Kick-off: micro:bit robot car kit

Schools that teach programming with the BBC micro:bit want something that moves. We need a small robot car kit in which the class fits only its own micro:bit and three AA cells. Plan for 10,000 a year. We run our own circuit-board assembly line, with hand assembly benches beside it, and the car should suit both.

What it must take:
- The micro:bit: a card 51.6 x 42 x 1.6 mm with 40 contact places a side at 1.27 mm along one long edge. Its battery socket stands 5.5 mm proud near the opposite edge. A child pushes the card in and pulls it out without tools, and can reach its buttons.
- Three AA cells (IEC R6, up to 14.5 x 50.5 mm, about 24 g each), giving 4.5 V.

What it must do:
- Run at 0.25 m/s or more on a level table with fresh cells, climb a 10° ramp, and turn on the spot.
- Follow a black line 20 mm wide, find the brighter side of a room, and notice obstacles from 5 cm to 2 m ahead.
- Show coloured lights along both sides, and make sounds.
- Let clubs solder on a sensor of their own.

Limits:
- No more than 155 mm long, 120 mm wide and 60 mm high, so that it fits the storage trays.
- No more than 130 g without cells and card.

Use:
- Dry classrooms, on tables and smooth floors.
- Children press on it with up to 10 N while fitting cells, lift it by any edge, and drive it nose first into walls at full speed.
- One switch turns everything off.
- Cells put in backwards must do no harm. Nor must a paper clip that shorts the supply, however long it stays there.

Processes and suppliers are open.

# The design

### What the brief asks of the drive

The car should come to about 112 g. Cells (72 g) and card (under 10 g) bring it to 192 g, or 1.9 N.

On the ramp, gravity takes 1.9 x sin 10° = 0.33 N. The front support carries about a third of the weight. If it slides at a friction of 0.3, it adds 0.19 N. Two wheels of 48 mm share 0.52 N, so each needs 0.26 N x 24 mm = 6.2 mN·m. With two thirds of the weight on them, they need a grip of about 0.4. Bare plastic can't promise that on a table, so the wheels get rubber tyres.

A child may press with 10 N on an outer cell, 15.3 mm off the centre line. With the tyres 95.2 mm apart, the nearer wheel then carries up to 10 x 62.9/95.2 + 0.95 = 7.6 N, just as the ball lifts.

### Layout

| Choice | Taken | Alternative | Why it loses |
|---|---|---|---|
| Frame | The main circuit board | Moulded tub under a board | A floor of 130 x 80 x 2 mm in ABS adds 22 g: 134 g against 130 g |
| Motors | N20 gearmotors, 9.5 g each | Common 30 g hobby gearmotors | They add 41 g: 153 g |
| Motor position | On top of the board | Hung below it | The board's underside rises to 29 mm, and 7 mm line sensors then look from 22 mm, beyond their 15 mm range |
| Card | Nearly flat, tilted 6° | Upright | Its top stands about 67 mm above the floor |
| Cells | Above the axle | Under the board | A 16.7 mm holder under a 17.4 mm belly leaves 0.7 mm |

Two driven wheels and a free ball turn on the spot; a steered axle doesn't. The cells lie 10.5 mm ahead of the axle. Most of their weight is on the tyres, and the ball stays down in a steady climb.

### Getting the card past its own battery socket

In a flat connector the card's middle lies 4.2 mm above the board. Take off half the card and the 5.5 mm socket, and the socket ends 2.1 mm inside the board. Tilting the connector by 6° lifts the card's far edge by 48.4 x sin 6° = 5.1 mm, which leaves about 3 mm there. Wedge heels on the connector's feet set the angle. Its front row of legs leaves through the housing's floor and takes the push of the card.

On its way in, the socket also passes the screw heads on the nose. A 1.2 mm sonar board under 1.7 mm heads leaves about 0.4 mm. A 1.6 mm board would leave none.

### Motors and what holds them

The gearmotor has a 62:1 spur gearbox. Its 6 V winding on 4.5 V gives 150 rpm unloaded, 15 mN·m rated and 45 mN·m stalled.

- Ramp: 15 against 6.2 mN·m. A 30:1 gearbox would give about 7, which is too close.
- Level: 2.3 mN·m costs 5% of the speed. At 142 rpm the car runs π x 0.048 x 142/60 = 0.36 m/s.

The tyre's middle is 30.6 mm from the motor's inner end, and the bracket's screws are 11.8 mm from it. Each bracket therefore holds down up to 7.6 x 30.6/11.8 = 20 N. Its 1.6 mm roof, spanning 12.2 mm, sees about 12 MPa. Drawing its feet down 0.2 mm onto the board adds a lasting stress; that and the creep of the ABS have to be worked out. Ribs inside it drop between two gearbox plates, so that pressing a wheel on (I allow 50 N) can't slide the motor inwards.

The wheel hangs on the 3 mm shaft without an outer bearing. The shaft's inner journal, only 1 mm thick, is the most stressed place: 7.6 x 6.6/5.3 = 9.5 N on a 2.3 mm lever gives about 220 MPa. Cold-drawn free-cutting steel yields at about 400 MPa; the motor's maker must confirm the grade.

### The board as a frame

Wheels at x = 47.6 mm and pillars at 15.3 mm put 7.6 x 32.3 = 245 N·mm into the board. Over 40 mm of width at 1.6 mm thickness that is about 14 MPa, little for FR4. A press on the holder's end, 29 mm from the pillars' row, bends the pillars with 290 N·mm. Their solder still needs a sum for that.

Two arms carry the lights outside the card's edges. A round bridge ties each arm to the nose, so that it doesn't flap when the car is lifted by it. 1.9 N at its tip, 30 mm out, gives about 17 MPa over 8 mm of width.

### A front support that goes every way

A swivelling wheel kicks sideways when the car reverses. A 12 mm steel ball doesn't. It runs dry in an acetal housing whose two jaws spring over it, 0.35 mm a side.

### A skid for a press behind the wheels

A 10 N press more than about 4 mm behind the axle, as on the cells' rear ends, outweighs the car and tips it back. An aluminium strip under the tail catches it. Its foot stands 35 mm behind the axle and 7 mm above the floor. It is rounded to 3 mm, about a middle 14 mm below the axle.

- Ramp: as the wheels reach a 10° slope, 24 - 14 x cos 10° - 35 x sin 10° - 3 = 1.1 mm stays free under the foot.
- Press: the car leans back 12° before the foot lands, 35 x cos 12° - 14 x sin 12° = 31 mm behind the axle. The holder's rear rim has then moved to 18.5 x cos 12° + 25.3 x sin 12° = 23 mm. That is still ahead of the foot, so the car goes no further.
- Strength: 10 N on an arm of 13.6 mm puts 136 N·mm into a strip 21 mm wide and 1 mm thick, or about 39 MPa. Half-hard 1050A bears 85 MPa, soft sheet too little, so the drawing must name the temper.

### Supply without loose wires

The cell holder is soldered to a battery board on two 12 mm brass pillars. These clear the connector's raised front by 2.4 mm, and they carry plus and ground down to the chassis. Only the motors have leads, with keyed plugs.

Everything on at once draws about 1.2 A: lights 0.45, two stalled motors 0.6, logic 0.15. A resettable fuse holds 1.25 A and trips at 2.5 A. Warm, it holds less, so the lights need a cap below full white. Two MOSFETs back to back in the plus lead block reversed cells. The slide switch works them and so cuts every rail. The motor bridge bears 0.5 A a channel against 0.3 A at stall.

The ultrasonic module stands on its own small board, and that board's four screws are its connections. Soldered straight to the chassis, a broken module would mean unsoldering the main board.

### Pieces, materials, processes

| Piece | Material | Process | What it asks of the shape |
|---|---|---|---|
| Chassis, battery and sonar boards | FR4 | Etched, drilled, routed, populated on our line | Flat; rounded inside corners |
| Wheel | ABS | Injection moulding | Draft; ribs on one side |
| Tyre | Natural rubber | Pressed in a shut mould | Parted round the tread |
| Motor bracket | ABS | Injection moulding | Nut pockets open upwards |
| Caster housing | Acetal | Injection moulding | Openings over the lips, so no slides |
| Tail skid | Aluminium | Blanked and bent | One thickness; holes clear of the bends |
| Gearmotors, holder, connector, module, switch, plugs, pillars, ball, screws | – | Bought | – |

At 10,000 cars a year, and twice as many wheels, tyres and brackets, moulds are justified.

### Assembly and service

1. Populate the boards. Lay the motors on the chassis, put the brackets over them, drop in the nuts, screw from below and plug in the leads.
2. Screw on the caster housing, press in the ball and screw on the tail skid.
3. Solder pillars, switch and holder to the battery board, screw the holder to the pillars, and screw the unit to the chassis from below. It also fits turned half round, which swaps plus and ground; a diode on the chassis then shorts the supply, but half-used cells may not trip the fuse. The unit needs a key, not yet drawn.
4. Stretch the tyres on and press on the wheels.
5. Solder the ultrasonic module to its board and glue its foot. Then screw the board on, front pair first. Its nuts sit about 0.3 mm from the caster housing, so they need an open spanner.

Motors, wheels, battery unit and sonar come off again without unsoldering the chassis.

### Check against the brief

| Target | Verdict |
|---|---|
| 155 x 120 x 60 mm | Met: 147 x 106 x 49 mm, over tail skid and sonar cans |
| 130 g | Met by estimate: 112 g |
| 0.25 m/s | Met: 0.36 m/s |
| 10° ramp | Met: 6.2 of 15 mN·m |
| Turn on the spot | Met: dragging the ball takes 0.19 x 72.7/95.2 x 24 = 3.5 of 15 mN·m |
| AA cells, 14.5 x 50.5 mm | Met: bays 15.3 mm apart, 55 mm long with contacts |
| Card in and out by hand, buttons in reach | To be tested: 0.4 mm over the screw heads; half a degree less tilt uses it up, so the angle needs a tolerance |
| 20 mm line | To be tested: sensors 27.8 mm apart straddle it, but look from about 10 mm |
| Brighter side | To be tested: two light sensors, read in turn through one pin |
| Obstacles, 5 cm to 2 m | To be tested: the module is rated from 2 cm to 4 m, but looks from only 30 mm above the floor |
| Lights and sound | Met: six lights a side, and a buzzer |
| Own sensor | Met: four bus pads, and four on the nose once the sonar is off |
| 10 N press | Shaft met if its steel is confirmed: 220 of 400 MPa. Open: bracket preload and pillar solder. A press on the cells' rear ends leans the car back 12° onto its skid, which holds it |
| Lifting by any edge, driving into walls | Arms met: 17 MPa; sonar to be tested |
| One switch | Met: it cuts every rail |
| Reversed cells | Met: two or three are blocked; one leaves 1.5 V, which starts no circuit |
| Lasting short | Missed at the holder's bare contacts, where a clip bypasses the fuse; behind the fuse, missed by my estimate with half-used cells, and to be tested with fresh ones |

Two further weak spots are my own doing. The sonar cans are the first thing to hit a wall, and only solder and glue at the module's foot hold them. If these give, a bumper must take the blow. And half-used cells may drive too little current into a short to trip the fuse. One MOSFET then takes up the heat, and I estimate that an unlucky one passes 150 °C. Both need trials on first samples, the second with the cut-out below in place.

### Shorts that get hot

- Clip on the holder: a lid, closed ends and a cover under the battery board must keep it off every contact and solder joint ahead of the fuse. How a child opens the lid, and what guards the contacts while it is open, has to be worked out. All this may take up some of the 11 mm of height and 18 g in hand.
- Hot MOSFET: a cut-out must latch both MOSFETs off when a short drags the cells' voltage down. Its threshold has to be worked out, so that stalled motors don't trip it.

Neither is in the model that follows yet. Both hold up release: the shorts can burn a child.

design.py (build123d, millimetres) builds the pieces and their assembly, and ends with product, the parts list, where each made piece names the folder of its shop programs. Its other words: bodies: what moves as one, the first standing still; joins: how the copies of a body hold; joints: a tree, each at 0 in the pose drawn; holds_by: the pair that keeps a setting, or hand, or load; flexible: thin and springy; stops: copies that meet at the end of a range; couples: gears, screws, belts and cables; rolls: how it runs on the floor; cables: drawn only; order: each copy with the way it comes from, and how far; show: about six seconds of the product at work; along: threaded on before the wire is fixed; carries: the load of its use; yearly: how many are made in a year; spec: the ratings, loads, sizes and flows of such a product; drives: what moves each axis; unit: two parts of one bought reducer or screw. Part 1 of 2:

FILE: design.py
"""Bit:Bot, a two-wheeled robot car for the micro:bit, with its ultrasonic add-on.

Origin on the floor under the middle of the axle; it drives toward -y, and +x is its left.
The owner supplies the three AA cells and plugs in the micro:bit.
"""

import math

from build123d import *


UP = (Align.CENTER, Align.CENTER, Align.MIN)
DOWN = (Align.CENTER, Align.CENTER, Align.MAX)
DRAFT = 1  # degrees, on moulded walls
RIB_DRAFT = 0.6  # degrees, on ribs and thin walls
ROOT_R = 0.4  # in moulded inside corners

# Gearmotor N20: its face is z = 0, its shaft points to +z
MOTOR_W, MOTOR_H = 12, 10
GEARBOX_L, MOTOR_L = 9, 15
PLATE_T = 0.8
MID_PLATE = -4.9  # outer face of the middle plate
POST_D, POST_AT = 2.2, (4.2, 3.4)
FACE_HOLE_D, FACE_HOLE_GAP = 1.6, 9
BUSH_D, BUSH_H = 4, 0.8
SHAFT_D, SHAFT_FLAT, SHAFT_L, FLAT_L = 3, 2.5, 10, 8.5
JOURNAL_D, GEAR_PIN_D, RUN = 1, 0.8, 0.04  # RUN: play in the plain bearings
STAGES = [(0.125, 13, 34), (0.125, 12, 34), (0.125, 13, 35), (0.2, 10, 31)]  # module, pinion, wheel
STAGE_Z = [(-8.1, -7.1), (-6.9, -5.8), (-4.7, -3.3), (-3.0, -0.9)]  # where each pair meshes
LAST_PIN_ANGLE = 145
CAN_WALL, CAP_L, REAR_BOSS_D, REAR_BOSS_H = 0.5, 1.2, 5, 1
TAG_GAP, TAG_L, TAG_W, TAG_T = 8, 2, 1.4, 0.3
ARMATURE_D, ARMATURE_Z, COMMUTATOR_D = 7.4, (-18.5, -12), 1.8
RATIO = math.prod(wheel / pinion for _, pinion, wheel in STAGES)

# Wheel and tyre: the middle of the dished face is z = 0, level with the end of the shaft
TYRE_D, TYRE_CROWN, TYRE_EDGE = 48, 0.3, 1.1
TYRE_Z = (-7.9, 1.1)
SEAM_W, SEAM_H = 0.3, 0.15  # the mould's seam round the tread
TYRE_STRETCH = 1.2  # on the diameter
DISH_D, DISH_RISE, DISH_T = 43.4, 1.8, 1.4
RIM_D, RIM_T, RIM_Z = 39.6, 1.6, -7.7
HUB_D, HUB_PLAY = 6, 0.1
CRUSH, CRUSH_R, CRUSH_L = 0.1, 0.3, 4  # three ribs in the bore, each flattened so much by the shaft
SPOKES, SPOKE_T, SPOKE_Z = 8, 0.9, -3
WHEEL_HOLE_D, WHEEL_HOLE_CIRCLE = 4, 25
FLAT_ANGLE = -22.5  # where the shaft's flat points

# Heights
BOARD_T = 1.6
AXLE_Z = TYRE_D / 2
DECK_Z = AXLE_Z - MOTOR_H / 2  # top of the chassis
BELLY_Z = DECK_Z - BOARD_T
PILLAR_L, PILLAR_AF = 12, 5
PILOT_D, PILOT_L, PILOT_HOLE = 3.5, 1.4, 3.7  # each pillar's pilot is soldered into the battery board
TRAY_Z = DECK_Z + PILLAR_L + BOARD_T
MOTOR_X = 41
WHEEL_X = MOTOR_X + SHAFT_L

# Chassis board, left half
DECK_W, DECK_REAR, DECK_CORNER = 80, 15, 3  # rear edge
TAIL_W, TAIL_REAR = 36, 22
ARM_OUTER = [(DECK_W / 2, -22), (37.9, -51), (29.7, -83.3)]
ARM_TIP = (24.2, -86.2)
ARM_INNER = [(21.5, -80.4), (28.2, -58.5), (29.8, -38)]
SLOT_END, SLOT_CORNER = -29, 2.5
NOSE_NECK = [(21.7, -35), (21.9, -38), (22.6, -41)]
NOSE_CHEEK = [(23.4, -49), (22.5, -56.7)]
NOSE_SIDE = [(19.7, -65.7), (14.6, -76.9)]
NOSE_TIP = -86
BRIDGE_D, BRIDGE_AT, ROUTER_R = 7.4, (26.5, -54.1), 0.6
PEEP_D, PEEP_AT = 4.2, (8.6, -66.9)
M2_HOLE, M25_HOLE, LEAD_HOLE, LEG_HOLE = 2.2, 2.7, 1, 0.8
HEADER_PITCH = 2.54
LED_X, LED_FIRST, LED_PITCH = (35.2, 35, 34.4, 33.3, 31.5, 29.2), -24.8, 9.5
BUS_AT = (-35.1, -15.6)  # four pads of the two-wire bus
NOSE_PORT_Y = -83  # four pads for a sensor soldered straight to the nose
LINE_SENSOR_AT, LINE_SENSOR_ROWS = (13.9, -59.9), 5.5  # TCRT5000
LINE_SENSOR_PEG = (2.45, 4.65)
CLIP_HOLE, CLIP_GAP = 2.5, 3.8  # Vishay's holes for the TCRT5000's two snap-in legs
BUZZER_Y, BUZZER_PITCH = 14, 7.6

# Motor plug JST ZHR-2 in its socket B2B-ZR: the origin lies between the pins, on the chassis
ZH_AT, ZH_PITCH = (12.5, 14), 1.5
ZH_W, ZH_Y, ZH_H, ZH_MATED = 4.5, (-2.2, 1.3), 4.5, 5.6
ZH_WALL, ZH_FLOOR, ZH_KEY_W, ZH_PLAY = 0.5, 1, 1, 0.1
ZH_PIN_D, ZH_PIN_Z, ZH_HOLE, ZH_GRIP = 0.5, (-3.4, 3.6), 0.7, 0.04
MOTOR_LEAD_D, MOTOR_LEAD_ARCH = 0.9, 3.5

# Motor bracket: z = 0 at its feet, x along the motor, x = 0 at the screws
BRACKET_X = 28.8
BRACKET_ENDS = (-5, 6.5)
BRACKET_W, BRACKET_H, BRACKET_EDGE = 14.5, 11.4, 0.8
BRACKET_PLAY, BRACKET_LIFT = 0.2, 0.2  # the feet stand off the board, so that the screws draw the roof onto the motor
KEY_DEPTH, KEY_PLAY = 0.6, 0.15  # ribs between two gearbox plates
EAR_D, EAR_H, EAR_GAP, EAR_FLOOR, EAR_BLEND = 7.4, 3.6, 18.7, 1.6, 1
NUT_POCKET_AF = 4.1

# Caster: z = 0 at the ball's centre
CASTER_Y, CASTER_GAP = -72.7, 14.6
BALL_D, BALL_PLAY = 12, 0.2
CASTER_TOP = BELLY_Z - BALL_D / 2
CASTER_D, CASTER_FLANGE, CASTER_EAR_D = 15.2, 2, 5
JAW_W, JAW_BARB, JAW_END = 11, 0.35, -3.4
JAW_WINDOW_Y, SEAT_D, SEAT_CORE_D = 2.9, 4.6, 2.2

# Tail skid, which catches the car when a press tips it back: z = 0 on its upper face, under the chassis
SKID_W, SKID_T, SKID_R = 21, 1, 2  # SKID_R: inside the bends
SKID_FRONT, SKID_LIP, SKID_CORNER = 15.8, 3, 1.5
SKID_FOOT = (35, 7)  # behind the axle, above the floor: clears the foot of a 10 degree ramp by 1.1
SKID_GAP, SKID_SCREW_Y = 15, 18.6

# Edge connector for the micro:bit (card 51.6 x 42 x 1.6, 40 places at 1.27): y = 0 at its mouth, z = 0 under its feet.
# It leans back, so that the battery socket under the card's far end (5.5 high) passes over the nose and the sonar's screws.
SOCKET_Y, SOCKET_LEAN = -21.2, 6  # its rear edge on the chassis; degrees
SOCKET_W, SOCKET_L, SOCKET_H = 57.2, 14, 8.2
FOOT_W, FOOT_H = 1.4, 0.6
HEEL_L = 7.5  # a wedge under each foot lies flat on the chassis
SIDE_GROOVE = (9, 0.8, 4.4)  # y, width, height
CARD_W, CARD_T, CARD_DEPTH, CARD_Z, CARD_LEAD_IN = 52, 1.8, 7.6, 4.2, 0.8
CONTACTS, CONTACT_PITCH, CONTACT_W, CONTACT_T = 40, 1.27, 0.5, 0.3
UPPER_LEGS, LEG_TAIL = (2.5, 4.5), 2.8  # two rows, behind the rear edge
LOWER_LEGS = (-1.5, 0.5)  # the front row leaves through the housing's floor and takes the card's push

# Cell holder for three AA cells (IEC R6, 14.5 x 50.5): z = 0 on the battery board
TRAY_Y = -10.5
TRAY_L, TRAY_W, TRAY_H, TRAY_CORNER = 58, 47.6, 16.7, 5
END_WALL, SIDE_WALL, FLOOR_T, FLOOR_Z = 1.5, 1.2, 1.3, 2.2
BAY, CELL_Z = 15.3, 9.5
LOW_WALL, DIVIDER_T, RAMP_Y, RAMP_H = 8.6, 0.8, 16.7, 16
TROUGH_R = 4  # blends each bay's floor into its walls
WING_Z, WING_R, WING_TIP, WING_CREST = 10.4, 8, (21, 15.7), (21.4, 16.3)
WING_ROOT, WING_END = (7.7, 25.4), (8.6, 24.3)  # from and to along the tray, below and above
WING_NOTCH_Z, WING_CORNER = 10.2, 1.5
SIDE_DIMPLE = (18.7, 7.3, 0.9, 2)  # in the right wall: y, z, width, height
RECESS_D, RECESS_DEPTH = 7.6, 0.7
WINDOW_W, WINDOW_Z = 1.3, (5.4, 11.6)
LINK_GAP, LINK_FLOOR = 1.1, 4.4  # between dividers and front wall
LEAD_SLOT = (1.6, 1.2)
PAD_D, PAD_Y, PAD_DEPTH = 5.6, 20, 0.15  # ejector pads in the floor
SKIRT_NOTCH = (-14.7, 5, 0.7)  # x, width, height
SCREW_BOSS_D = 7
HEAD_SINK = 0.3  # the screws are live: their heads lie below the floor, clear of the cells
WALL_Y = TRAY_L / 2 - END_WALL
BATTERY_BOARD_L, BATTERY_BOARD_CORNER = 65, 2.5

# Contacts: z = 0 on the inside of an end wall, y up
WIRE_D = 0.6
RIVET_D, RIVET_HEAD, EYELET_D, RIVET_WALL, HEAD_H = 2.5, 5, 4, 0.3, 1
DOME_SLOPE, DOME_SKIRT = 34, 1.1  # a plus contact slopes down to the wall beyond its wire eye, and leads the cell's pip in
RIVET_STAR, EYELET_STAR = (4, 1.7, 5.4), (6, 2, 7.2)  # petals, their width, across
EYE_R, LINK_EYE_R = (RIVET_D + WIRE_D) / 2 + 0.05, (EYELET_D + WIRE_D) / 2 + 0.05
LEAD_L, LEAD_NECK_R = CELL_Z + BOARD_T + 1.2, 1
COIL_R, COIL_STEP = 5.4, 0.115  # first quarter turn, and less for each further one: the coils nest under the longest cell, and the last lets the rivet's head through
COIL_PITCHES = [0.5, 1, 1.8, 2.4] + [3] * 10 + [2.4, 1.8, 1, 0.8, 0.5, 0]  # at the end of each quarter turn

# Slide switch SPDT, 8.6 x 4.4, right angle
SWITCH_AT = (0, 22.5)
SWITCH_L, SWITCH_W, SWITCH_H = 8.6, 4.5, 4.4
LEVER, SWITCH_TRAVEL = (2, 4, 1.5), 2
SWITCH_PINS, SWITCH_LEGS, SWITCH_PIN_HOLE, SWITCH_LEG_HOLE = (-2, 0, 2), (-4.1, 4.1), 0.9, 1.5

# Sonar board on the nose
SONAR_BOARD_T, SONAR_BOARD_D, SONAR_BOARD_Y = 1.2, 33.4, -78.7
BITE_D, BITE_Y, HORN_R = 21, -69.6, 2.8
SONAR_SCREWS = [(-12.9, -73.8), (-8.4, -79.8), (8.4, -79.8), (12.9, -73.8)]
SONAR_PAD_D, NUT_PAD_D = 4.2, 4.8  # on the sonar board, and on the chassis
SONAR_NETS = ("VBAT", "PING", "+3V3", "GND")  # the screws are its connections

# Ultrasonic module HC-SR04: z = 0 on its front face, y up from its middle
SONAR_Y = -96.3
SONAR_W, SONAR_H = 44.5, 20
SONAR_HOLE_D, SONAR_HOLE_GAP = 1.4, (41.2, 16.8)
HORN_GAP, HORN_D, HORN_L, HORN_LIFT, HORN_WALL, HORN_MOUTH = 25.6, 15.8, 11.6, 0.6, 0.4, 12.4
MESH_PITCH, MESH_WIRE, MESH_T = 0.8, 0.45, 0.2
HORN_PIN_D, HORN_PIN_GAP = 0.8, 10
CRYSTAL, CRYSTAL_Y, CRYSTAL_TAB = (10.2, 3.7, 3.5), 7.3, (2.6, 1.4, 0.5)
HEADER_PIN, HEADER_BACK = 0.64, 4  # right-angle header at 2.54
HEADER_Y = (HEADER_PITCH - SONAR_H) / 2  # its bar lies on the sonar board
SONAR_Z = DECK_Z + SONAR_BOARD_T + SONAR_H / 2

# Screws and nuts: thread, head, head height
PAN_M2 = (2, 4, 1.6)  # ISO 7045
PAN_M25 = (2.5, 4.5, 1.7)  # JIS B 1111
FLAT_M25 = (2.5, 4.7, 1.5)  # ISO 7046
NUT_M2, NUT_M25 = (2, 4, 1.6), (2.5, 5, 2)  # ISO 4032


def lean(height, angle=DRAFT):
    return height * math.tan(math.radians(angle))


def polar(radius, angle):
    return Vector(radius, 0).rotate(Axis.Z, angle)


def row(count, pitch):
    return [(k - (count - 1) / 2) * pitch for k in range(count)]


def bearing(start, end):
    return math.degrees(math.atan2(end.Y - start.Y, end.X - start.X))


def apex(a, from_a, b, from_b):
    """The point at these distances from a and b, left of the way from a to b."""
    base = (b - a).length
    return a + polar(from_a, bearing(a, b) + math.degrees(math.acos((from_a**2 + base**2 - from_b**2) / (2 * from_a * base))))


# Places that several pieces share
SIDES = (1, -1)  # left, right
BRACKET_SCREWS = [(s * BRACKET_X, y) for s in SIDES for y in row(2, EAR_GAP)]
PILLARS = [(x, TRAY_Y) for x in row(2, 2 * BAY)]  # plus under the last cell, ground under the first
CASTER_SCREWS = [(x, CASTER_Y) for x in row(2, CASTER_GAP)]
SKID_SCREWS = [(x, SKID_SCREW_Y) for x in row(2, SKID_GAP)]
LEDS = [(s * x, LED_FIRST - k * LED_PITCH) for s in SIDES for k, x in enumerate(LED_X)]
CONTACT_X = row(CONTACTS, CONTACT_PITCH)[::-1]
SOCKET_LEGS = [(x, SOCKET_Y + rows[k % 2]) for rows in (UPPER_LEGS, LOWER_LEGS) for k, x in enumerate(CONTACT_X)]
BUS_PADS = [(BUS_AT[0], BUS_AT[1] - y) for y in row(4, HEADER_PITCH)]
NOSE_PADS = [(x, NOSE_PORT_Y) for x in row(4, HEADER_PITCH)]
MOTOR_SOCKETS = [(s * ZH_AT[0], ZH_AT[1]) for s in SIDES]
MOTOR_PADS = [(x + u, y) for x, y in MOTOR_SOCKETS for u in row(2, ZH_PITCH)]
BUZZER_PADS = [(x, BUZZER_Y) for x in row(2, BUZZER_PITCH)]
LINE_SENSORS = [(s * LINE_SENSOR_AT[0], LINE_SENSOR_AT[1]) for s in SIDES]
LINE_SENSOR_PINS = [(x, y) for y in row(2, LINE_SENSOR_ROWS) for x in row(2, HEADER_PITCH)]
HEADER_PADS = [(x, SONAR_Y + BOARD_T + HEADER_BACK) for x in row(4, HEADER_PITCH)]
LEAD_Y = WALL_Y - WIRE_D / 2
TRAY_LEADS = [(-BAY, LEAD_Y), (EYE_R, LEAD_Y), (BAY, LEAD_Y), (BAY - EYE_R, -LEAD_Y)]  # plus, two links, minus
LEAD_PADS = [(x, TRAY_Y + y) for x, y in TRAY_LEADS]
RIVET_HOLES = {1: (RIVET_D, RIVET_D, RIVET_D), -1: (RIVET_D, EYELET_D, RIVET_D)}  # rear and front wall

CENTRES = [module * (pinion + wheel) / 2 for module, pinion, wheel in STAGES]
PIN_3 = polar(CENTRES[3], LAST_PIN_ANGLE)
PIN_2 = PIN_3 + polar(CENTRES[2], 5)
PIN_1 = apex(Vector(), CENTRES[0], PIN_2, CENTRES[1])
GEAR_AXES = [Vector(), PIN_1, PIN_2, PIN_3, Vector()]  # armature, three compound gears, output shaft
PIN_Z = [(-GEARBOX_L, MID_PLATE), (-GEARBOX_L, STAGE_Z[2][1]), (MID_PLATE - PLATE_T, 0)]
MOTOR_END = -GEARBOX_L - MOTOR_L


# ---------------------------------------------------------------- circuit boards


def chassis_outline():
    with BuildSketch() as outline:
        with BuildLine():
            slope = TAIL_REAR - DECK_REAR
            FilletPolyline((0, TAIL_REAR), (TAIL_W / 2 - slope, TAIL_REAR), (TAIL_W / 2, DECK_REAR), (DECK_W / 2, DECK_REAR), ARM_OUTER[0], radius=DECK_CORNER)
            ThreePointArc(*ARM_OUTER)
            ThreePointArc(ARM_OUTER[-1], ARM_TIP, ARM_INNER[0])
            ThreePointArc(*ARM_INNER)
            FilletPolyline(ARM_INNER[-1], (ARM_INNER[-1][0], SLOT_END), (NOSE_NECK[0][0], SLOT_END), NOSE_NECK[0], radius=SLOT_CORNER)
            ThreePointArc(*NOSE_NECK)
            ThreePointArc(NOSE_NECK[-1], *NOSE_CHEEK)
            ThreePointArc(NOSE_CHEEK[-1], *NOSE_SIDE)
            TangentArc((0, NOSE_TIP), NOSE_SIDE[-1], tangent=(1, 0))
            Line((0, NOSE_TIP), (0, TAIL_REAR))
        make_face()
        with Locations(BRIDGE_AT):  # ties the arm to the nose
            Circle(BRIDGE_D / 2)
        fillet([v for v in outline.vertices() if abs(math.dist((v.X, v.Y), BRIDGE_AT) - BRIDGE_D / 2) < 1e-3], ROUTER_R)
        mirror(about=Plane.YZ)
    return outline.sketch


def drill(diameter, places):
    with Locations(*places):
        Hole(diameter / 2)


def make_chassis():
    with BuildPart() as board:
        extrude(chassis_outline(), BOARD_T, dir=(0, 0, 1))
        drill(M2_HOLE, BRACKET_SCREWS + CASTER_SCREWS + SKID_SCREWS)
        drill(M25_HOLE, PILLARS + SONAR_SCREWS)
        drill(PEEP_D, [PEEP_AT])
        drill(LEG_HOLE, SOCKET_LEGS)
        drill(ZH_HOLE, MOTOR_PADS)
        drill(LEAD_HOLE, BUS_PADS + NOSE_PADS + BUZZER_PADS)
        drill(LEAD_HOLE, [(x + u, y + v) for x, y in LINE_SENSORS for u, v in [*LINE_SENSOR_PINS, LINE_SENSOR_PEG]])
        drill(CLIP_HOLE, [(x + u, y) for x, y in LINE_SENSORS for u in row(2, CLIP_GAP)])
    return board.part


def battery_board_outline():
    with BuildSketch() as outline:
        with Locations((0, TRAY_Y - TRAY_L / 2)):
            RectangleRounded(TRAY_W, BATTERY_BOARD_L, BATTERY_BOARD_CORNER, align=(Align.CENTER, Align.MIN))
    return outline.sketch


def make_battery_board():
    with BuildPart() as board:
        extrude(battery_board_outline(), BOARD_T)
        drill(PILOT_HOLE, PILLARS)
        drill(LEAD_HOLE, LEAD_PADS)
        drill(SWITCH_PIN_HOLE, [(SWITCH_AT[0] + x, SWITCH_AT[1]) for x in SWITCH_PINS])
        drill(SWITCH_LEG_HOLE, [(SWITCH_AT[0] + x, SWITCH_AT[1]) for x in SWITCH_LEGS])
    return board.part


def sonar_board_outline():
    with BuildSketch() as outline:
        with Locations((0, SONAR_BOARD_Y)):
            Circle(SONAR_BOARD_D / 2)
        with Locations((0, BITE_Y)):  # clears the caster's nuts
            Circle(BITE_D / 2, mode=Mode.SUBTRACT)
        fillet(outline.vertices().group_by(Axis.Y)[-1], HORN_R)
    return outline.sketch


def make_sonar_board():
    with BuildPart() as board:
        extrude(sonar_board_outline(), SONAR_BOARD_T)
        drill(M25_HOLE, SONAR_SCREWS)
        drill(LEAD_HOLE, HEADER_PADS)
    return board.part


# ---------------------------------------------------------------- mouldings


def dish_z(radius):
    return DISH_RISE * radius / (DISH_D / 2)


def d_section(diameter, over_flat):
    with BuildSketch() as section:
        Circle(diameter / 2)
        with Locations(Rot(0, 0, FLAT_ANGLE) * Pos(over_flat - diameter / 2, 0)):
            Rectangle(diameter, diameter, align=(Align.MIN, Align.CENTER), mode=Mode.SUBTRACT)
    return section.sketch


def make_wheel():
    edge, rim, hub, slope = DISH_D / 2, RIM_D / 2, HUB_D / 2, lean(-RIM_Z, RIB_DRAFT)
    with BuildPart() as wheel:
        with BuildSketch(Plane.XZ) as section:
            Polygon(
                (0, 0), (edge - lean(DISH_T), DISH_RISE), (edge, DISH_RISE - DISH_T), (rim + slope, DISH_RISE - DISH_T),
                (rim, RIM_Z), (rim - RIM_T + lean(-RIM_Z), RIM_Z), (rim - RIM_T, dish_z(rim - RIM_T) - DISH_T),
                (hub + lean(FLAT_L), dish_z(hub) - DISH_T), (hub, -FLAT_L), (0, -FLAT_L), align=None)
            fillet(section.vertices().sort_by(Axis.Y)[-1], 0.4)
            chamfer(section.vertices().sort_by_distance((rim, RIM_Z))[0], 0.3)  # leads the tyre on
            fillet(section.vertices().sort_by_distance((hub, dish_z(hub) - DISH_T))[0], ROOT_R)
        revolve(axis=Axis.Z)
        with BuildPart(mode=Mode.PRIVATE) as spoke:
            with BuildSketch(Plane.YZ.offset(hub - 0.5)):
                with Locations((0, SPOKE_Z)):
                    root = 0.6 - SPOKE_Z
                    Polygon((-SPOKE_T / 2, 0), (SPOKE_T / 2, 0), (SPOKE_T / 2 + lean(root), root), (-SPOKE_T / 2 - lean(root), root), align=None)
            extrude(amount=rim - RIM_T - hub + 1)
            split(bisect_by=Plane((0, 0, -DISH_T / 2), z_dir=(-DISH_RISE, 0, edge)), keep=Keep.BOTTOM)
        with PolarLocations(0, SPOKES):
            add(spoke.part)
        with PolarLocations(WHEEL_HOLE_CIRCLE / 2, SPOKES, 180 / SPOKES):
            Hole(WHEEL_HOLE_D / 2)
        extrude(d_section(SHAFT_D + HUB_PLAY, SHAFT_FLAT + HUB_PLAY), FLAT_L, both=True, mode=Mode.SUBTRACT)  # N20 D shaft, 3 x 2.5
        chamfer(wheel.faces().sort_by(Axis.Z)[0].inner_wires()[0].edges().filter_by(GeomType.CIRCLE), 0.3)
        for turn, surface in ((0, SHAFT_FLAT - SHAFT_D / 2), (120, SHAFT_D / 2), (240, SHAFT_D / 2)):
            with Locations(polar(surface - CRUSH + CRUSH_R, FLAT_ANGLE + turn)):
                Cylinder(CRUSH_R, CRUSH_L, align=DOWN)
                with Locations((0, 0, -CRUSH_L)):
                    Cone(CRUSH_R / 3, CRUSH_R, 1, align=DOWN)
    return wheel.part


def make_tyre():
    bore, tread, flange = (RIM_D - TYRE_STRETCH) / 2, TYRE_D / 2, DISH_D / 2 + 0.2
    inner, outer = TYRE_Z
    seat, middle = DISH_RISE - DISH_T, (inner + outer) / 2
    seam = [(tread - SEAM_H, middle - SEAM_W / 2), (tread, middle), (tread - SEAM_H, middle + SEAM_W / 2)]
    with BuildPart() as tyre:
        with BuildSketch(Plane.XZ) as section:
            Polygon(
                (bore, inner), (tread - TYRE_CROWN, inner), *seam, (tread - TYRE_CROWN, outer),
                (flange + 0.4, outer), (flange, seat), (bore, seat), align=None)
            fillet(section.vertices().group_by(Axis.X)[-3], TYRE_EDGE)
        revolve(axis=Axis.Z)
    return tyre.part


def bracket_channel():
    """The room for the gearmotor, less the two ribs that key it between its plates."""
    height = MOTOR_H - BRACKET_LIFT
    width = MOTOR_W + BRACKET_PLAY + 2 * lean(height, RIB_DRAFT)
    key_from, key_to = (WHEEL_X - SHAFT_L - BRACKET_X + z for z in (PLATE_T - GEARBOX_L + KEY_PLAY, MID_PLATE - PLATE_T - KEY_PLAY))
    with BuildPart() as channel:
        with BuildSketch():
            Rectangle(3 * (BRACKET_ENDS[1] - BRACKET_ENDS[0]), width)
            with Locations(*[((key_from + key_to) / 2, y) for y in row(2, width)]):
                Rectangle(key_to - key_from - 2 * lean(height, RIB_DRAFT), 2 * KEY_DEPTH, mode=Mode.SUBTRACT)
        extrude(amount=height, taper=RIB_DRAFT)
        fillet(channel.edges().group_by(Axis.Z)[-1].filter_by(lambda edge: edge.length > MOTOR_H and abs(edge.center().Y) > 1), ROOT_R)
    return channel.part


def make_bracket():
    wall = BRACKET_W / 2 - lean(EAR_H + EAR_BLEND, RIB_DRAFT) - 0.02
    with BuildPart() as bracket:
        with BuildSketch():
            with Locations((sum(BRACKET_ENDS) / 2, 0)):
                Rectangle(BRACKET_ENDS[1] - BRACKET_ENDS[0], BRACKET_W)
        extrude(amount=BRACKET_H, taper=RIB_DRAFT)
        fillet(bracket.faces().sort_by(Axis.Z)[-1].edges().filter_by(Axis.X), BRACKET_EDGE)
        with BuildSketch() as ears:
            SlotCenterToCenter(EAR_GAP, EAR_D, rotation=90)
            Rectangle(EAR_D + 2.2 * EAR_BLEND, BRACKET_W - 0.3)
            fillet([v for v in ears.vertices() if abs(v.X) < EAR_D / 2 + 0.01 and abs(v.Y) < BRACKET_W / 2], EAR_BLEND)
        extrude(amount=EAR_H, taper=DRAFT)
        with BuildSketch(Plane.YZ):  # each ear blends into the wall
            with Locations((0, EAR_H + EAR_BLEND)):
                Rectangle(2 * (wall + EAR_BLEND), 2 * EAR_BLEND, align=(Align.CENTER, Align.MAX))
                with GridLocations(2 * (wall + EAR_BLEND), 0, 2, 1):
                    Circle(EAR_BLEND, mode=Mode.SUBTRACT)
        extrude(amount=EAR_D / 2 - 0.2, both=True)
        add(bracket_channel(), mode=Mode.SUBTRACT)
        with BuildSketch(Plane.XY.offset(EAR_FLOOR)):
            with GridLocations(0, EAR_GAP, 1, 2):
                RegularPolygon(NUT_POCKET_AF / 2, 6, major_radius=False)  # ISO 4032 M2 nut
        extrude(amount=EAR_H + EAR_BLEND - EAR_FLOOR, taper=-DRAFT, mode=Mode.SUBTRACT)
        with GridLocations(0, EAR_GAP, 1, 2):
            Hole(M2_HOLE / 2)
    return bracket.part


SOCKET_R = BALL_D / 2 + BALL_PLAY
LIP_R = BALL_D / 2 - JAW_BARB
LIP_Z = -math.sqrt(SOCKET_R**2 - LIP_R**2)


def caster_windows():
    """The room over the jaws' lips, open through the flange."""
    with BuildPart() as windows:
        with BuildSketch(Plane.XZ):
            with BuildLine():
                Polyline((SOCKET_R, 0), (SOCKET_R + lean(CASTER_TOP, RIB_DRAFT), CASTER_TOP), (0, CASTER_TOP), (0, LIP_Z), (LIP_R, LIP_Z))
                RadiusArc((SOCKET_R, 0), (LIP_R, LIP_Z), SOCKET_R)
            make_face()
        revolve(axis=Axis.Z)
        with BuildSketch(Plane.XY.offset(CASTER_TOP)):
            with Locations((0, JAW_WINDOW_Y), Location((0, -JAW_WINDOW_Y), 180)):
                Rectangle(JAW_W + 0.4, CASTER_D, align=(Align.CENTER, Align.MIN))
        extrude(amount=JAW_END - CASTER_TOP, taper=RIB_DRAFT, mode=Mode.INTERSECT)
    return windows.part


def make_caster_housing():
    under, outside = CASTER_TOP - CASTER_FLANGE, CASTER_D / 2
    with BuildPart() as housing:
        with BuildSketch(Plane.XZ):  # two jaws that spring over the ball
            with BuildLine():
                Polyline(
                    (LIP_R, LIP_Z), (LIP_R + 0.5, JAW_END), (outside - 0.7, JAW_END), (outside - 0.3, 0),
                    (outside, CASTER_TOP), (SOCKET_R + lean(CASTER_TOP, RIB_DRAFT), CASTER_TOP), (SOCKET_R, 0))
                RadiusArc((SOCKET_R, 0), (LIP_R, LIP_Z), SOCKET_R)
            make_face()
        revolve(axis=Axis.Z)
        with BuildSketch(Plane.XY.offset(CASTER_TOP)):
            with Locations((0, JAW_WINDOW_Y + 0.2), Location((0, -JAW_WINDOW_Y - 0.2), 180)):
                Rectangle(JAW_W, CASTER_D, align=(Align.CENTER, Align.MIN))
        extrude(amount=JAW_END - CASTER_TOP, taper=RIB_DRAFT, mode=Mode.INTERSECT)
        with BuildSketch(Plane.XY.offset(CASTER_TOP)):
            Circle(outside + 0.2)
            SlotCenterToCenter(CASTER_GAP, CASTER_EAR_D)
        extrude(amount=-CASTER_FLANGE)
        with Locations((0, 0, under)):  # the ball bears on this post
            Cone(SEAT_D / 2 - lean(under - BALL_D / 2 + 1), SEAT_D / 2, under - BALL_D / 2 + 1, align=DOWN)
        with Locations((0, 0, 0.04 - BALL_PLAY)):
            Sphere(SOCKET_R, arc_size1=50, align=None, mode=Mode.SUBTRACT)
        with Locations((0, 0, CASTER_TOP)):
            Cone(SEAT_CORE_D / 2 - 0.1, SEAT_CORE_D / 2, CASTER_TOP - BALL_D / 2 - 1.4, align=DOWN, mode=Mode.SUBTRACT)
        add(caster_windows(), mode=Mode.SUBTRACT)
        with GridLocations(CASTER_GAP, 0, 2, 1):
            Hole(M2_HOLE / 2)
    return housing.part


# ---------------------------------------------------------------- bent strip


def make_tail_skid():
    """Flat under the tail, then down to its foot at 45 degrees, and up again to a lip."""
    outer, diagonal = SKID_R + SKID_T, math.sqrt(2)
    foot_y, foot_z = SKID_FOOT[0], SKID_FOOT[1] - BELLY_Z
    under = (foot_y, foot_z - (diagonal - 1) * outer)
    over = (foot_y, under[1] + diagonal * SKID_T)
    knee_over = (foot_y + over[1], 0)
    knee_under = (knee_over[0] - lean(SKID_T, 22.5), -SKID_T)
    tip = (foot_y + SKID_LIP, over[1] + SKID_LIP)
    with BuildPart() as skid:
        with BuildSketch(Plane.YZ) as section:
            Polygon(
                (SKID_FRONT, -SKID_T), knee_under, under, (tip[0] + SKID_T / diagonal, tip[1] - SKID_T / diagonal),
                tip, over, knee_over, (SKID_FRONT, 0), align=None)
            for bend, radius in ((knee_under, SKID_R), (over, SKID_R), (under, outer), (knee_over, outer)):
                fillet(section.vertices().sort_by_distance(bend)[0], radius)
        extrude(amount=SKID_W / 2, both=True)
        faces = skid.faces().sort_by(Axis.Y)
        fillet([edge for end in (faces[0], faces[-1]) for edge in end.edges() if edge.length < 2 * SKID_T], SKID_CORNER)
        drill(M2_HOLE, SKID_SCREWS)
    return skid.part


# ---------------------------------------------------------------- cell holder, bought as one unit

INSIDE_X = TRAY_W / 2 - SIDE_WALL
WING_FOOT = (INSIDE_X + lean(WING_Z - FLOOR_Z, RIB_DRAFT), WING_Z)


def make_tray():
    half, top_x = TRAY_W / 2, TRAY_W / 2 - lean(TRAY_H - FLOOR_Z, RIB_DRAFT)
    with BuildPart() as tray:
        # one side wall, with two wings that lean over the cell
        with BuildSketch(Plane.XZ):
            with BuildLine():
                shoulder = (half - lean(WING_Z - FLOOR_Z, RIB_DRAFT), WING_Z)
                Polyline(WING_FOOT, (INSIDE_X, FLOOR_Z), (half, FLOOR_Z), shoulder)
                RadiusArc(WING_CREST, shoulder, WING_R)
                Line(WING_CREST, WING_TIP)
                RadiusArc(WING_TIP, WING_FOOT, WING_R - SIDE_WALL)
            make_face()
        extrude(amount=WALL_Y + END_WALL / 2, both=True)
        with BuildSketch(Plane.YZ) as side:
            Polygon(
                (0, 0), (TRAY_L, 0), (TRAY_L, WING_NOTCH_Z), (WING_ROOT[1], WING_NOTCH_Z), (WING_END[1], TRAY_H),
                (WING_END[0], TRAY_H), (WING_ROOT[0], LOW_WALL), (0, LOW_WALL), align=None)
            fillet(side.vertices().group_by(Axis.Y)[-1], WING_CORNER)
            mirror(about=Plane.YZ)
        extrude(amount=TRAY_W, mode=Mode.INTERSECT)
        # one divider, which ramps up to both ends; the link wire drops into the gap at its front
        with BuildPart() as divider:
            with BuildSketch(Plane.XZ):
                with Locations((BAY / 2, FLOOR_Z)):
                    Trapezoid(DIVIDER_T, TRAY_H - FLOOR_Z, 90 - RIB_DRAFT, align=(Align.CENTER, Align.MIN))
            extrude(amount=TRAY_L / 2, both=True)
            with BuildSketch(Plane.YZ):
                end = WALL_Y + END_WALL / 3
                Polygon(
                    (-end, FLOOR_Z), (end, FLOOR_Z), (end, RAMP_H), (WALL_Y, RAMP_H), (RAMP_Y, LOW_WALL), (-RAMP_Y, LOW_WALL),
                    (LINK_GAP + 0.2 - WALL_Y, RAMP_H - 1), (LINK_GAP - WALL_Y, LINK_FLOOR), (-end, LINK_FLOOR), align=None)
            extrude(amount=TRAY_W, mode=Mode.INTERSECT)
        mirror(about=Plane.YZ)
        # end walls
        with BuildPart() as walls:
            with BuildSketch(Plane.XZ.offset(-TRAY_L / 2)) as face:
                Polygon((-half, FLOOR_Z), (half, FLOOR_Z), (top_x, TRAY_H), (-top_x, TRAY_H), align=None)
                fillet(face.vertices().group_by(Axis.Y)[-1], TRAY_CORNER)
            extrude(amount=END_WALL + 1)
            fillet([e for e in walls.faces().sort_by(Axis.Y)[-1].edges() if e.center().Z > FLOOR_Z + 1], 0.3)
            split(bisect_by=Plane((0, WALL_Y, CELL_Z), z_dir=(0, 1, -lean(1, RIB_DRAFT))))
            mirror(about=Plane.XZ)
        # floor on a skirt, with a boss for each screw
        with BuildSketch(Plane.XY.offset(FLOOR_Z)):
            Rectangle(TRAY_W, TRAY_L)
        extrude(amount=-FLOOR_Z, taper=DRAFT)
        with BuildSketch():
            RectangleRounded(2 * INSIDE_X, 2 * WALL_Y + 0.4, 0.5)
            with GridLocations(2 * BAY, 0, 2, 1):
                Circle(SCREW_BOSS_D / 2, mode=Mode.SUBTRACT)
        extrude(amount=FLOOR_Z - FLOOR_T, mode=Mode.SUBTRACT)
        # a trough for each cell
        with BuildSketch(Plane.XZ):
            with Locations((0, FLOOR_Z + TROUGH_R)):
                Rectangle(TRAY_W - SIDE_WALL, TROUGH_R + FLOOR_T / 2, align=(Align.CENTER, Align.MAX))
            with Locations(*[(x, FLOOR_Z) for x in row(3, BAY)]):
                RectangleRounded(BAY - DIVIDER_T, TRAY_H, TROUGH_R, align=(Align.CENTER, Align.MIN), mode=Mode.SUBTRACT)
        extrude(amount=WALL_Y + END_WALL / 3, both=True)
        with Locations(*[(x, -WALL_Y, LINK_FLOOR) for x in row(2, BAY)]):
            Box(TROUGH_R, LINK_GAP, TROUGH_R, align=(Align.CENTER, Align.MIN, Align.MIN), mode=Mode.SUBTRACT)
        with Locations((-half, *SIDE_DIMPLE[:2])):
            Box(SIDE_WALL, *SIDE_DIMPLE[2:], mode=Mode.SUBTRACT)
        with Locations((SKIRT_NOTCH[0], -TRAY_L / 2, 0)):
            Box(SKIRT_NOTCH[1], 3 * END_WALL, SKIRT_NOTCH[2], align=UP, mode=Mode.SUBTRACT)
        with Locations((0, 0, FLOOR_Z)):
            with GridLocations(2 * BAY, 0, 2, 1):
                seat = HEAD_SINK + FLAT_M25[2] - (FLAT_M25[1] - FLAT_M25[0]) / 2 - 0.1
                CounterBoreHole(M25_HOLE / 2, FLAT_M25[1] / 2 + 0.1, seat)
                with Locations((0, 0, -seat)):
                    CounterSinkHole(M25_HOLE / 2, FLAT_M25[1] / 2 + 0.1, counter_sink_angle=90)  # ISO 7046 M2.5
            with GridLocations(BAY, 2 * PAD_Y, 3, 2):
                Cylinder(PAD_D / 2, PAD_DEPTH, align=DOWN, mode=Mode.SUBTRACT)
        with Locations(*[(x, math.copysign(WALL_Y + 0.1 - LEAD_SLOT[1] / 2, y), FLOOR_Z + 0.1) for x, y in TRAY_LEADS]):
            Box(*LEAD_SLOT, FLOOR_Z, align=DOWN, mode=Mode.SUBTRACT)
        # rivet seats, and the two windows of the front wall
        for end, shanks in RIVET_HOLES.items():
            for x, shank in zip(row(3, BAY), shanks):
                with Locations(Plane((x, end * TRAY_L / 2, CELL_Z), z_dir=(0, end, 0))):
                    CounterBoreHole(shank / 2 + 0.05, RECESS_D / 2, RECESS_DEPTH, END_WALL + 0.2)
        with Locations(*[(x, -TRAY_L / 2, WINDOW_Z[0]) for x in row(2, BAY)]):
            Box(WINDOW_W, 2 * END_WALL + 0.4, WINDOW_Z[1] - WINDOW_Z[0], align=UP, mode=Mode.SUBTRACT)
    return tray.part


# A wire form is its start, its heading and its moves: a length, or a bend (angle to the left, radius, the slope that it ends with).

COILS = [(90, COIL_R - k * COIL_STEP, pitch / (8 * (COIL_R - k * COIL_STEP))) for k, pitch in enumerate(COIL_PITCHES)]
NECK_ANGLE = math.degrees(math.acos(LEAD_NECK_R / (LEAD_NECK_R + EYE_R)))
NECK_L = (LEAD_NECK_R + EYE_R) * math.sin(math.radians(NECK_ANGLE))
LINK_SLOPE = math.degrees(math.asin((COIL_R - LINK_EYE_R) / BAY))
HOP = [COIL_R - 2.1, (90, 2.1, 0.24), (30, COIL_R - 0.4, 0), (60, COIL_R - 0.4, 0)]  # out from under the rivet's head and over the lead
LEAD_FORM = (Vector(0, -LEAD_L), 90, [LEAD_L - NECK_L, (-NECK_ANGLE, LEAD_NECK_R, 0), (180, EYE_R, 0), (110, EYE_R, 0)])
SPRING_FORM = (Vector(EYE_R, -LEAD_L), 90, [LEAD_L, (180, EYE_R, 0), *HOP, *COILS])
LINK_FORM = (
    Vector(-BAY, 0) + polar(LINK_EYE_R, -LINK_SLOPE), 90 - LINK_SLOPE,
    [(180, LINK_EYE_R, 0), (90, LINK_EYE_R, 0), BAY * math.cos(math.radians(LINK_SLOPE)), (LINK_SLOPE, COIL_R, 0), (90, COIL_R, 0.05), *COILS])


def wire_path(start, heading, moves):
    """The straights and arcs of a form that lies on z = 0, in order."""
    at, way, slope, path = start + Vector(0, 0, WIRE_D / 2), polar(1, heading), 0, []
    for move in moves:
        if isinstance(move, tuple):
            angle, radius, leaving = move
            side = math.copysign(90, angle)
            rise = lean(radius, angle / 2) * (slope + leaving) if slope or leaving else 0
            end = at + polar(radius, heading + side) + polar(radius, heading - side + angle) + Vector(0, 0, rise)
            path.append(Edge.make_tangent_arc(at, way, end))
            heading, slope = heading + angle, leaving
        else:
            path.append(Edge.make_line(at, at + way * move))
        at, way = path[-1] @ 1, path[-1] % 1
    return path


def wire_form(form):
    path = wire_path(*form)
    with BuildPart() as wire:
        with BuildSketch(Plane(path[0] @ 0, z_dir=path[0] % 0)):
            Circle(WIRE_D / 2)
        sweep(path=Wire(path))
    return wire.part


def make_contact_lead():
    return wire_form(LEAD_FORM)


def make_cell_spring():
    return wire_form(SPRING_FORM)


def make_link_spring():
    return wire_form(LINK_FORM)


def split_tail(shank, star):
    """A tubular rivet's shank as set: it is split into petals in the wall's recess."""
    petals, width, across = star
    bore, seat = shank / 2 - RIVET_WALL, RECESS_DEPTH - END_WALL
    with BuildPart() as tail:
        with BuildSketch(Plane.XZ):
            with BuildLine():
                Polyline((bore, seat - 0.2), (bore, seat), (across / 2 - 0.2, seat), (across / 2, seat - 0.2))
                ThreePointArc((across / 2, seat - 0.2), ((bore + across / 2) / 2, seat - 0.6), (bore, seat - 0.2))
            make_face()
        revolve(axis=Axis.Z)
        with BuildSketch():
            with PolarLocations(across / 4, petals, 90):
                Rectangle(across / 2 + 0.2, width)
        extrude(amount=-2 * END_WALL, mode=Mode.INTERSECT)
        with BuildSketch(Plane.XY.offset(seat - 0.1)):
            Circle(shank / 2)
            Circle(bore, mode=Mode.SUBTRACT)
        extrude(amount=WIRE_D - seat + 0.1)
    return tail.part


def make_spring_rivet():
    """Its flat head passes through the coil and lies on the spring's eye."""
    bore = RIVET_D / 2 - RIVET_WALL
    with BuildPart() as rivet:
        add(split_tail(RIVET_D, RIVET_STAR))
        with BuildSketch(Plane.XZ) as section:
            Polygon((bore, WIRE_D), (RIVET_HEAD / 2, WIRE_D), (RIVET_HEAD / 2, HEAD_H), (bore, HEAD_H), align=None)
            fillet(section.vertices().group_by(Axis.Y)[-1], 0.35)
        revolve(axis=Axis.Z)
    return rivet.part


def domed_rivet(shank, star, eye, way_out, width):
    """A plus contact: its head is curled over the wire's eye, and is open where the wire leaves."""
    bore, rim = shank / 2 - RIVET_WALL, eye + DOME_SKIRT
    crest = rim - (HEAD_H - 0.05) / lean(1, DOME_SLOPE)
    with BuildPart() as rivet:
        with BuildSketch(Plane.XZ) as section:
            with BuildLine():
                Polyline((eye, WIRE_D), (bore, WIRE_D), (bore, HEAD_H), (crest, HEAD_H), (rim, 0.05), (rim, 0), (eye + WIRE_D / 2 + 0.02, 0), (eye + WIRE_D / 2 + 0.02, WIRE_D / 2))
                RadiusArc((eye, WIRE_D), (eye + WIRE_D / 2 + 0.02, WIRE_D / 2), WIRE_D / 2)
            make_face()
            fillet(section.vertices().group_by(Axis.Y)[-1], 0.2)
        revolve(axis=Axis.Z)
        with Locations(way_out):
            Box(rim, width, WIRE_D + 0.02, align=(Align.MIN, Align.CENTER, Align.MIN), mode=Mode.SUBTRACT)
        add(split_tail(shank, star))
    return rivet.part


def make_contact_rivet():
    return domed_rivet(RIVET_D, RIVET_STAR, EYE_R, Location((0.2, -EYE_R, 0), -90), 2 * WIRE_D)


def make_eyelet():
    return domed_rivet(EYELET_D, EYELET_STAR, LINK_EYE_R, Location(polar(LINK_EYE_R, -90 - LINK_SLOPE), -LINK_SLOPE), WIRE_D + 0.1)


# ---------------------------------------------------------------- gearmotor, bought as one unit


def toothed(module, teeth, first):
    """Spur teeth round the origin, one of them at the angle `first`; their flanks are straight"""
    pitch = module * teeth / 2
    flank = [(pitch - 1.25 * module, 0.8 * module), (pitch, 0.68 * module), (pitch + 0.9 * module, 0.25 * module)]
    tooth = [(r, -w) for r, w in flank] + flank[::-1]
    with BuildSketch() as gear:
        Polygon(*[Vector(r, w).rotate(Axis.Z, first + 360 * k / teeth) for k in range(teeth) for r, w in tooth], align=None)
    return gear.sketch


def pinion(stage):
    module, teeth, _ = STAGES[stage]
    return toothed(module, teeth, bearing(GEAR_AXES[stage], GEAR_AXES[stage + 1]))


def gear_wheel(stage):
    module, _, teeth = STAGES[stage]
    return toothed(module, teeth, bearing(GEAR_AXES[stage + 1], GEAR_AXES[stage]) + 180 / teeth)


def slab(sketch, z0, z1, mode=Mode.ADD):
    extrude(Pos(0, 0, z0) * sketch, z1 - z0, dir=(0, 0, 1), mode=mode)


def rod(diameter, z0, z1, at=(0, 0), mode=Mode.ADD):
    with Locations((*tuple(at)[:2], z0)):
        Cylinder(diameter / 2, z1 - z0, align=UP, mode=mode)


def can_section(wall=0.0):
    with BuildSketch() as section:
        Circle(MOTOR_W / 2 - wall)
        Rectangle(MOTOR_W, MOTOR_H - 2 * wall, mode=Mode.INTERSECT)
    return section.sketch


def make_gearbox_frame():
    with BuildPart() as frame:
        with BuildSketch(*[Plane.XY.offset(z) for z in (0, MID_PLATE, PLATE_T - GEARBOX_L)]):
            RectangleRounded(MOTOR_W, MOTOR_H, 0.6)
        extrude(amount=-PLATE_T)
        for s in SIDES:
            rod(POST_D, -GEARBOX_L, 0, (s * POST_AT[0], s * POST_AT[1]))
            rod(FACE_HOLE_D, -PLATE_T, 0, (s * FACE_HOLE_GAP / 2, 0), Mode.SUBTRACT)
        rod(BUSH_D, 0, BUSH_H)
        rod(SHAFT_D + RUN, -PLATE_T, BUSH_H, mode=Mode.SUBTRACT)
        rod(JOURNAL_D + RUN, -GEARBOX_L, MID_PLATE, mode=Mode.SUBTRACT)
        rod(2.1, MID_PLATE - PLATE_T, MID_PLATE, PIN_2, Mode.SUBTRACT)  # the second gear's pinion passes the middle plate
        for pin, (z0, z1) in zip(GEAR_AXES[1:4], PIN_Z):
            rod(GEAR_PIN_D, z0, z1, pin)
    return frame.part


def compound_gear(number):
    """A wheel and the next stage's pinion, round their own pin."""
    with BuildPart() as gear:
        slab(gear_wheel(number - 1), *STAGE_Z[number - 1])
        slab(pinion(number), STAGE_Z[number - 1][1], STAGE_Z[number][1])
        Hole((GEAR_PIN_D + RUN) / 2)
    return gear.part


def make_first_gear():
    return compound_gear(1)


def make_second_gear():
    return compound_gear(2)


def make_third_gear():
    return compound_gear(3)


def make_output_shaft():
    with BuildPart() as shaft:
        rod(JOURNAL_D, MID_PLATE - PLATE_T, STAGE_Z[3][0])
        slab(gear_wheel(3), *STAGE_Z[3])
        rod(SHAFT_D, STAGE_Z[3][1], SHAFT_L - FLAT_L)
        slab(d_section(SHAFT_D, SHAFT_FLAT), SHAFT_L - FLAT_L, SHAFT_L)
        chamfer(shaft.faces().sort_by(Axis.Z)[-1].edges(), 0.2)
    return shaft.part


def make_motor_can():
    with BuildPart() as can:
        slab(can_section(), MOTOR_END + CAP_L, -GEARBOX_L)
        slab(can_section(CAN_WALL), MOTOR_END + CAP_L, -GEARBOX_L - CAN_WALL, Mode.SUBTRACT)
        Hole((JOURNAL_D + RUN) / 2)
        with BuildSketch(Plane.XZ.offset(MOTOR_H / 2), Plane.XZ.offset(-MOTOR_H / 2)):  # dimples that hold the magnets
            with Locations(*[(x, -GEARBOX_L - 5.5) for x in row(2, 4.4)]):
                SlotOverall(4, 0.6, rotation=90)
        extrude(amount=0.2, both=True, mode=Mode.SUBTRACT)
    return can.part


def make_motor_magnets():
    with BuildPart() as magnets:
        with BuildSketch(Plane.XY.offset(ARMATURE_Z[0] - 1)):
            add(can_section(CAN_WALL))
            Circle(ARMATURE_D / 2 + 0.3, mode=Mode.SUBTRACT)
            Rectangle(5, MOTOR_H, mode=Mode.SUBTRACT)
        extrude(amount=ARMATURE_Z[1] - ARMATURE_Z[0] + 2)
    return magnets.part


def make_motor_brushes():
    """Two solder tags, each with a leaf that bears on the commutator."""
    with BuildPart() as brushes:
        with Locations((0, 0, MOTOR_END - TAG_L)), PolarLocations(TAG_GAP / 2, 2):
            Box(TAG_T, TAG_W, TAG_L + CAP_L + 1.3, align=UP)
        with Locations((0, 0, MOTOR_END + CAP_L + 0.5)), PolarLocations(0, 2):
            with Locations((TAG_GAP / 2, 0)):
                Box(TAG_T, COMMUTATOR_D / 2 + 0.1, 0.8, align=(Align.CENTER, Align.MIN, Align.MIN))
            with Locations((TAG_GAP / 2, COMMUTATOR_D / 2)):
                Box(TAG_GAP / 2 + 0.8, 0.1, 0.8, align=(Align.MAX, Align.MIN, Align.MIN))
    return brushes.part


def make_motor_cap():
    with BuildPart() as cap:
        slab(can_section(), MOTOR_END, MOTOR_END + CAP_L)
        rod(REAR_BOSS_D, MOTOR_END - REAR_BOSS_H, MOTOR_END)
        rod(JOURNAL_D + RUN, MOTOR_END - 0.5, MOTOR_END + CAP_L, mode=Mode.SUBTRACT)
        with Locations((0, 0, MOTOR_END)), PolarLocations(TAG_GAP / 2, 2):
            Box(TAG_T, TAG_W, CAP_L, align=UP, mode=Mode.SUBTRACT)
    return cap.part


def armature_section():
    with BuildSketch() as section:
        Circle(ARMATURE_D / 2)
        Circle(ARMATURE_D / 2 - 0.6, mode=Mode.SUBTRACT)
        with PolarLocations(ARMATURE_D / 2, 3, 60):
            Rectangle(2, 1.2, mode=Mode.SUBTRACT)
        with PolarLocations(ARMATURE_D / 4 - 0.1, 3):
            Rectangle(ARMATURE_D / 2 - 0.4, 1)
        Circle(1)
    return section.sketch


def make_armature():
    with BuildPart() as armature:
        rod(JOURNAL_D, MOTOR_END - 0.45, STAGE_Z[0][0])
        slab(armature_section(), *ARMATURE_Z)
        slab(pinion(0), *STAGE_Z[0])
    return armature.part


def make_winding():
    """Three coils and the commutator."""
    with BuildPart() as winding:
        with Locations((0, 0, sum(ARMATURE_Z) / 2)), PolarLocations(1.9, 3):
            Box(1.6, 2.8, ARMATURE_Z[1] - ARMATURE_Z[0] + 2)
        rod(COMMUTATOR_D, MOTOR_END + CAP_L + 0.1, ARMATURE_Z[0] - 0.5)
        rod(3, ARMATURE_Z[0] - 1.2, ARMATURE_Z[0] - 0.5)
        with Locations((0, 0, sum(ARMATURE_Z) / 2)), PolarLocations(1.9, 3):
            Box(1.6, 1, ARMATURE_Z[1] - ARMATURE_Z[0], mode=Mode.SUBTRACT)
        rod(JOURNAL_D, MOTOR_END, ARMATURE_Z[0], mode=Mode.SUBTRACT)
    return winding.part


# ---------------------------------------------------------------- edge connector, bought as one unit


def on_leg(behind, z):
    """The point at height z of a line that stands square on the chassis, so far behind the housing's rear edge."""
    return SOCKET_L + behind / math.cos(math.radians(SOCKET_LEAN)) - lean(z, SOCKET_LEAN), z


def leg_face(behind, z, knee):
    """One face of a leg, from the bend at height z down to its tip."""
    return [(on_leg(behind, z)[0] - knee, z), on_leg(behind, z - knee), on_leg(behind, lean(behind, SOCKET_LEAN) - LEG_TAIL)]


def make_socket_contacts():
    """Both rows press on the card, and each goes down into the chassis in two rows of legs."""
    with BuildPart() as contacts:
        for way, rows in ((1, UPPER_LEGS), (-1, LOWER_LEGS)):
            middle = [(y, CARD_Z + way * (CARD_T / 2 + z)) for y, z in ((1.5, 0.65), (4, -0.2), (CARD_DEPTH, 0.65))]
            under, over = ([(y, z + offset) for y, z in middle] for offset in row(2, CONTACT_T))
            for k, behind in enumerate(rows):
                with BuildSketch(*[Plane.YZ.offset(x) for x in CONTACT_X[k::2]]):
                    front, back = leg_face(behind - CONTACT_T / 2, under[-1][1], 0.5), leg_face(behind + CONTACT_T / 2, over[-1][1], 0.7)
                    Polygon(*under, *front, *back[::-1], *over[::-1], align=None)
                extrude(amount=CONTACT_W / 2, both=True)
    return contacts.part

def make_socket_housing():
    ahead = (Align.CENTER, Align.MIN, Align.CENTER)
    with BuildPart() as housing:
        Box(SOCKET_W, SOCKET_L, SOCKET_H, align=(Align.CENTER, Align.MIN, Align.MIN))
        chamfer(housing.edges().group_by(Axis.Z)[-1] + housing.faces().sort_by(Axis.Y)[0].edges().filter_by(Axis.Z), 0.3)
        Box(SOCKET_W - 2 * FOOT_W, SOCKET_L, FOOT_H, align=(Align.CENTER, Align.MIN, Align.MIN), mode=Mode.SUBTRACT)
        with BuildSketch(*[Plane.YZ.offset(x) for x in row(2, SOCKET_W - FOOT_W)]):
            Polygon((SOCKET_L - HEEL_L, -lean(HEEL_L, SOCKET_LEAN)), (SOCKET_L, 0), (SOCKET_L - HEEL_L, 0), align=None)
        extrude(amount=FOOT_W / 2, both=True)
        with Locations(*[(x, SIDE_GROOVE[0], CARD_Z) for x in row(2, SOCKET_W)]):
            Box(0.6, *SIDE_GROOVE[1:], mode=Mode.SUBTRACT)
        with Locations((0, 0, CARD_Z)):
            Box(CARD_W, CARD_DEPTH, CARD_T, align=ahead, mode=Mode.SUBTRACT)
        chamfer(housing.faces().sort_by(Axis.Y)[0].inner_wires()[0].edges(), CARD_LEAD_IN)
        with Locations(*[(x, 1.2, CARD_Z) for x in CONTACT_X]):  # a channel for each pair of contacts
            Box(CONTACT_W, CARD_DEPTH - 1.2, CARD_T + 1.6, align=ahead, mode=Mode.SUBTRACT)
        with Locations(*[(x, CARD_DEPTH, CARD_Z + z) for x in CONTACT_X for z in row(2, CARD_T + 1.3)]):
            Box(CONTACT_W, SOCKET_L, CONTACT_T, align=ahead, mode=Mode.SUBTRACT)
        floor = CARD_Z - CARD_T / 2 - 0.8
        for k, behind in enumerate(LOWER_LEGS):  # and a slot for each lower leg
            with BuildSketch(*[Plane.YZ.offset(x) for x in CONTACT_X[k::2]]):
                Polygon(*leg_face(behind - CONTACT_T / 2, floor, 0.5), (SOCKET_L + 2, floor), align=None)
            extrude(amount=CONTACT_W / 2, both=True, mode=Mode.SUBTRACT)
        with Locations(*[(x, 0, CARD_Z + z) for x in CONTACT_X for z in row(2, 5.2)]):  # windows in the face
            Box(0.7, 1, 1.2, align=ahead, mode=Mode.SUBTRACT)
    return housing.part


# ---------------------------------------------------------------- ultrasonic module, bought as one unit

HORNS = row(2, HORN_GAP)


def make_module_board():
    with BuildPart() as board:
        Box(SONAR_W, SONAR_H, BOARD_T, align=DOWN)
        fillet(board.edges().filter_by(Axis.Z), 0.5)
        with GridLocations(*SONAR_HOLE_GAP, 2, 2):
            Hole(SONAR_HOLE_D / 2)
        drill(HORN_PIN_D, [(x + u, 0) for x in HORNS for u in row(2, HORN_PIN_GAP)])
        drill(LEAD_HOLE, [(x, HEADER_Y) for x in row(4, HEADER_PITCH)])
    return board.part


def make_module_chips():
    """Amplifier, timer and driver on the back"""
    with BuildPart() as chips:
        with Locations((-HORNS[1], 0, -BOARD_T), (0, 2, -BOARD_T), (HORNS[1], 0, -BOARD_T)):
            Box(3.9, 8.7, 1.5, align=DOWN)
    return chips.part


def make_module_header():
    with BuildPart() as header:
        with Locations((0, HEADER_Y, -BOARD_T)):
            Box(4 * HEADER_PITCH, HEADER_PITCH, HEADER_PITCH, align=DOWN)
            with GridLocations(HEADER_PITCH, 0, 4, 1):
                Box(HEADER_PIN, HEADER_PIN, HEADER_PITCH, align=DOWN, mode=Mode.SUBTRACT)
    return header.part


def make_module_pins():
    back = -BOARD_T - HEADER_BACK
    with BuildPart() as pins:
        with Locations(*[(x, HEADER_Y) for x in row(4, HEADER_PITCH)]):
            with Locations((0, 0, back - HEADER_PIN / 2)):
                Box(HEADER_PIN, HEADER_PIN, 1.6 - back, align=UP)
            with Locations((0, 0, back)):
                Box(HEADER_PIN, HEADER_Y + SONAR_H / 2 + SONAR_BOARD_T + 1.5, HEADER_PIN, align=(Align.CENTER, Align.MAX, Align.CENTER))
            Cone(0.9, 0.45, 0.9, align=UP)  # solder
    return pins.part


def make_module_crystal():
    length, width, height = CRYSTAL
    with BuildPart() as crystal:
        with BuildSketch():
            SlotOverall(length, width)
        extrude(amount=height)
        fillet(crystal.edges().group_by(Axis.Z)[-1], 0.4)
        with BuildSketch():
            SlotOverall(length + 0.9, width + 0.9)
        extrude(amount=0.6)
        with GridLocations(length + 0.9, 0, 2, 1):  # its soldered tabs
            Box(*CRYSTAL_TAB, align=UP)
    return crystal.part


def make_transducer_can():
    with BuildPart() as can:
        Cylinder(HORN_D / 2, HORN_L, align=UP)
        fillet(can.edges().sort_by(Axis.Z)[-1], 0.8)
        Cylinder(HORN_D / 2 - HORN_WALL, HORN_L - HORN_WALL, align=UP, mode=Mode.SUBTRACT)
        Hole(HORN_MOUTH / 2)
    return can.part
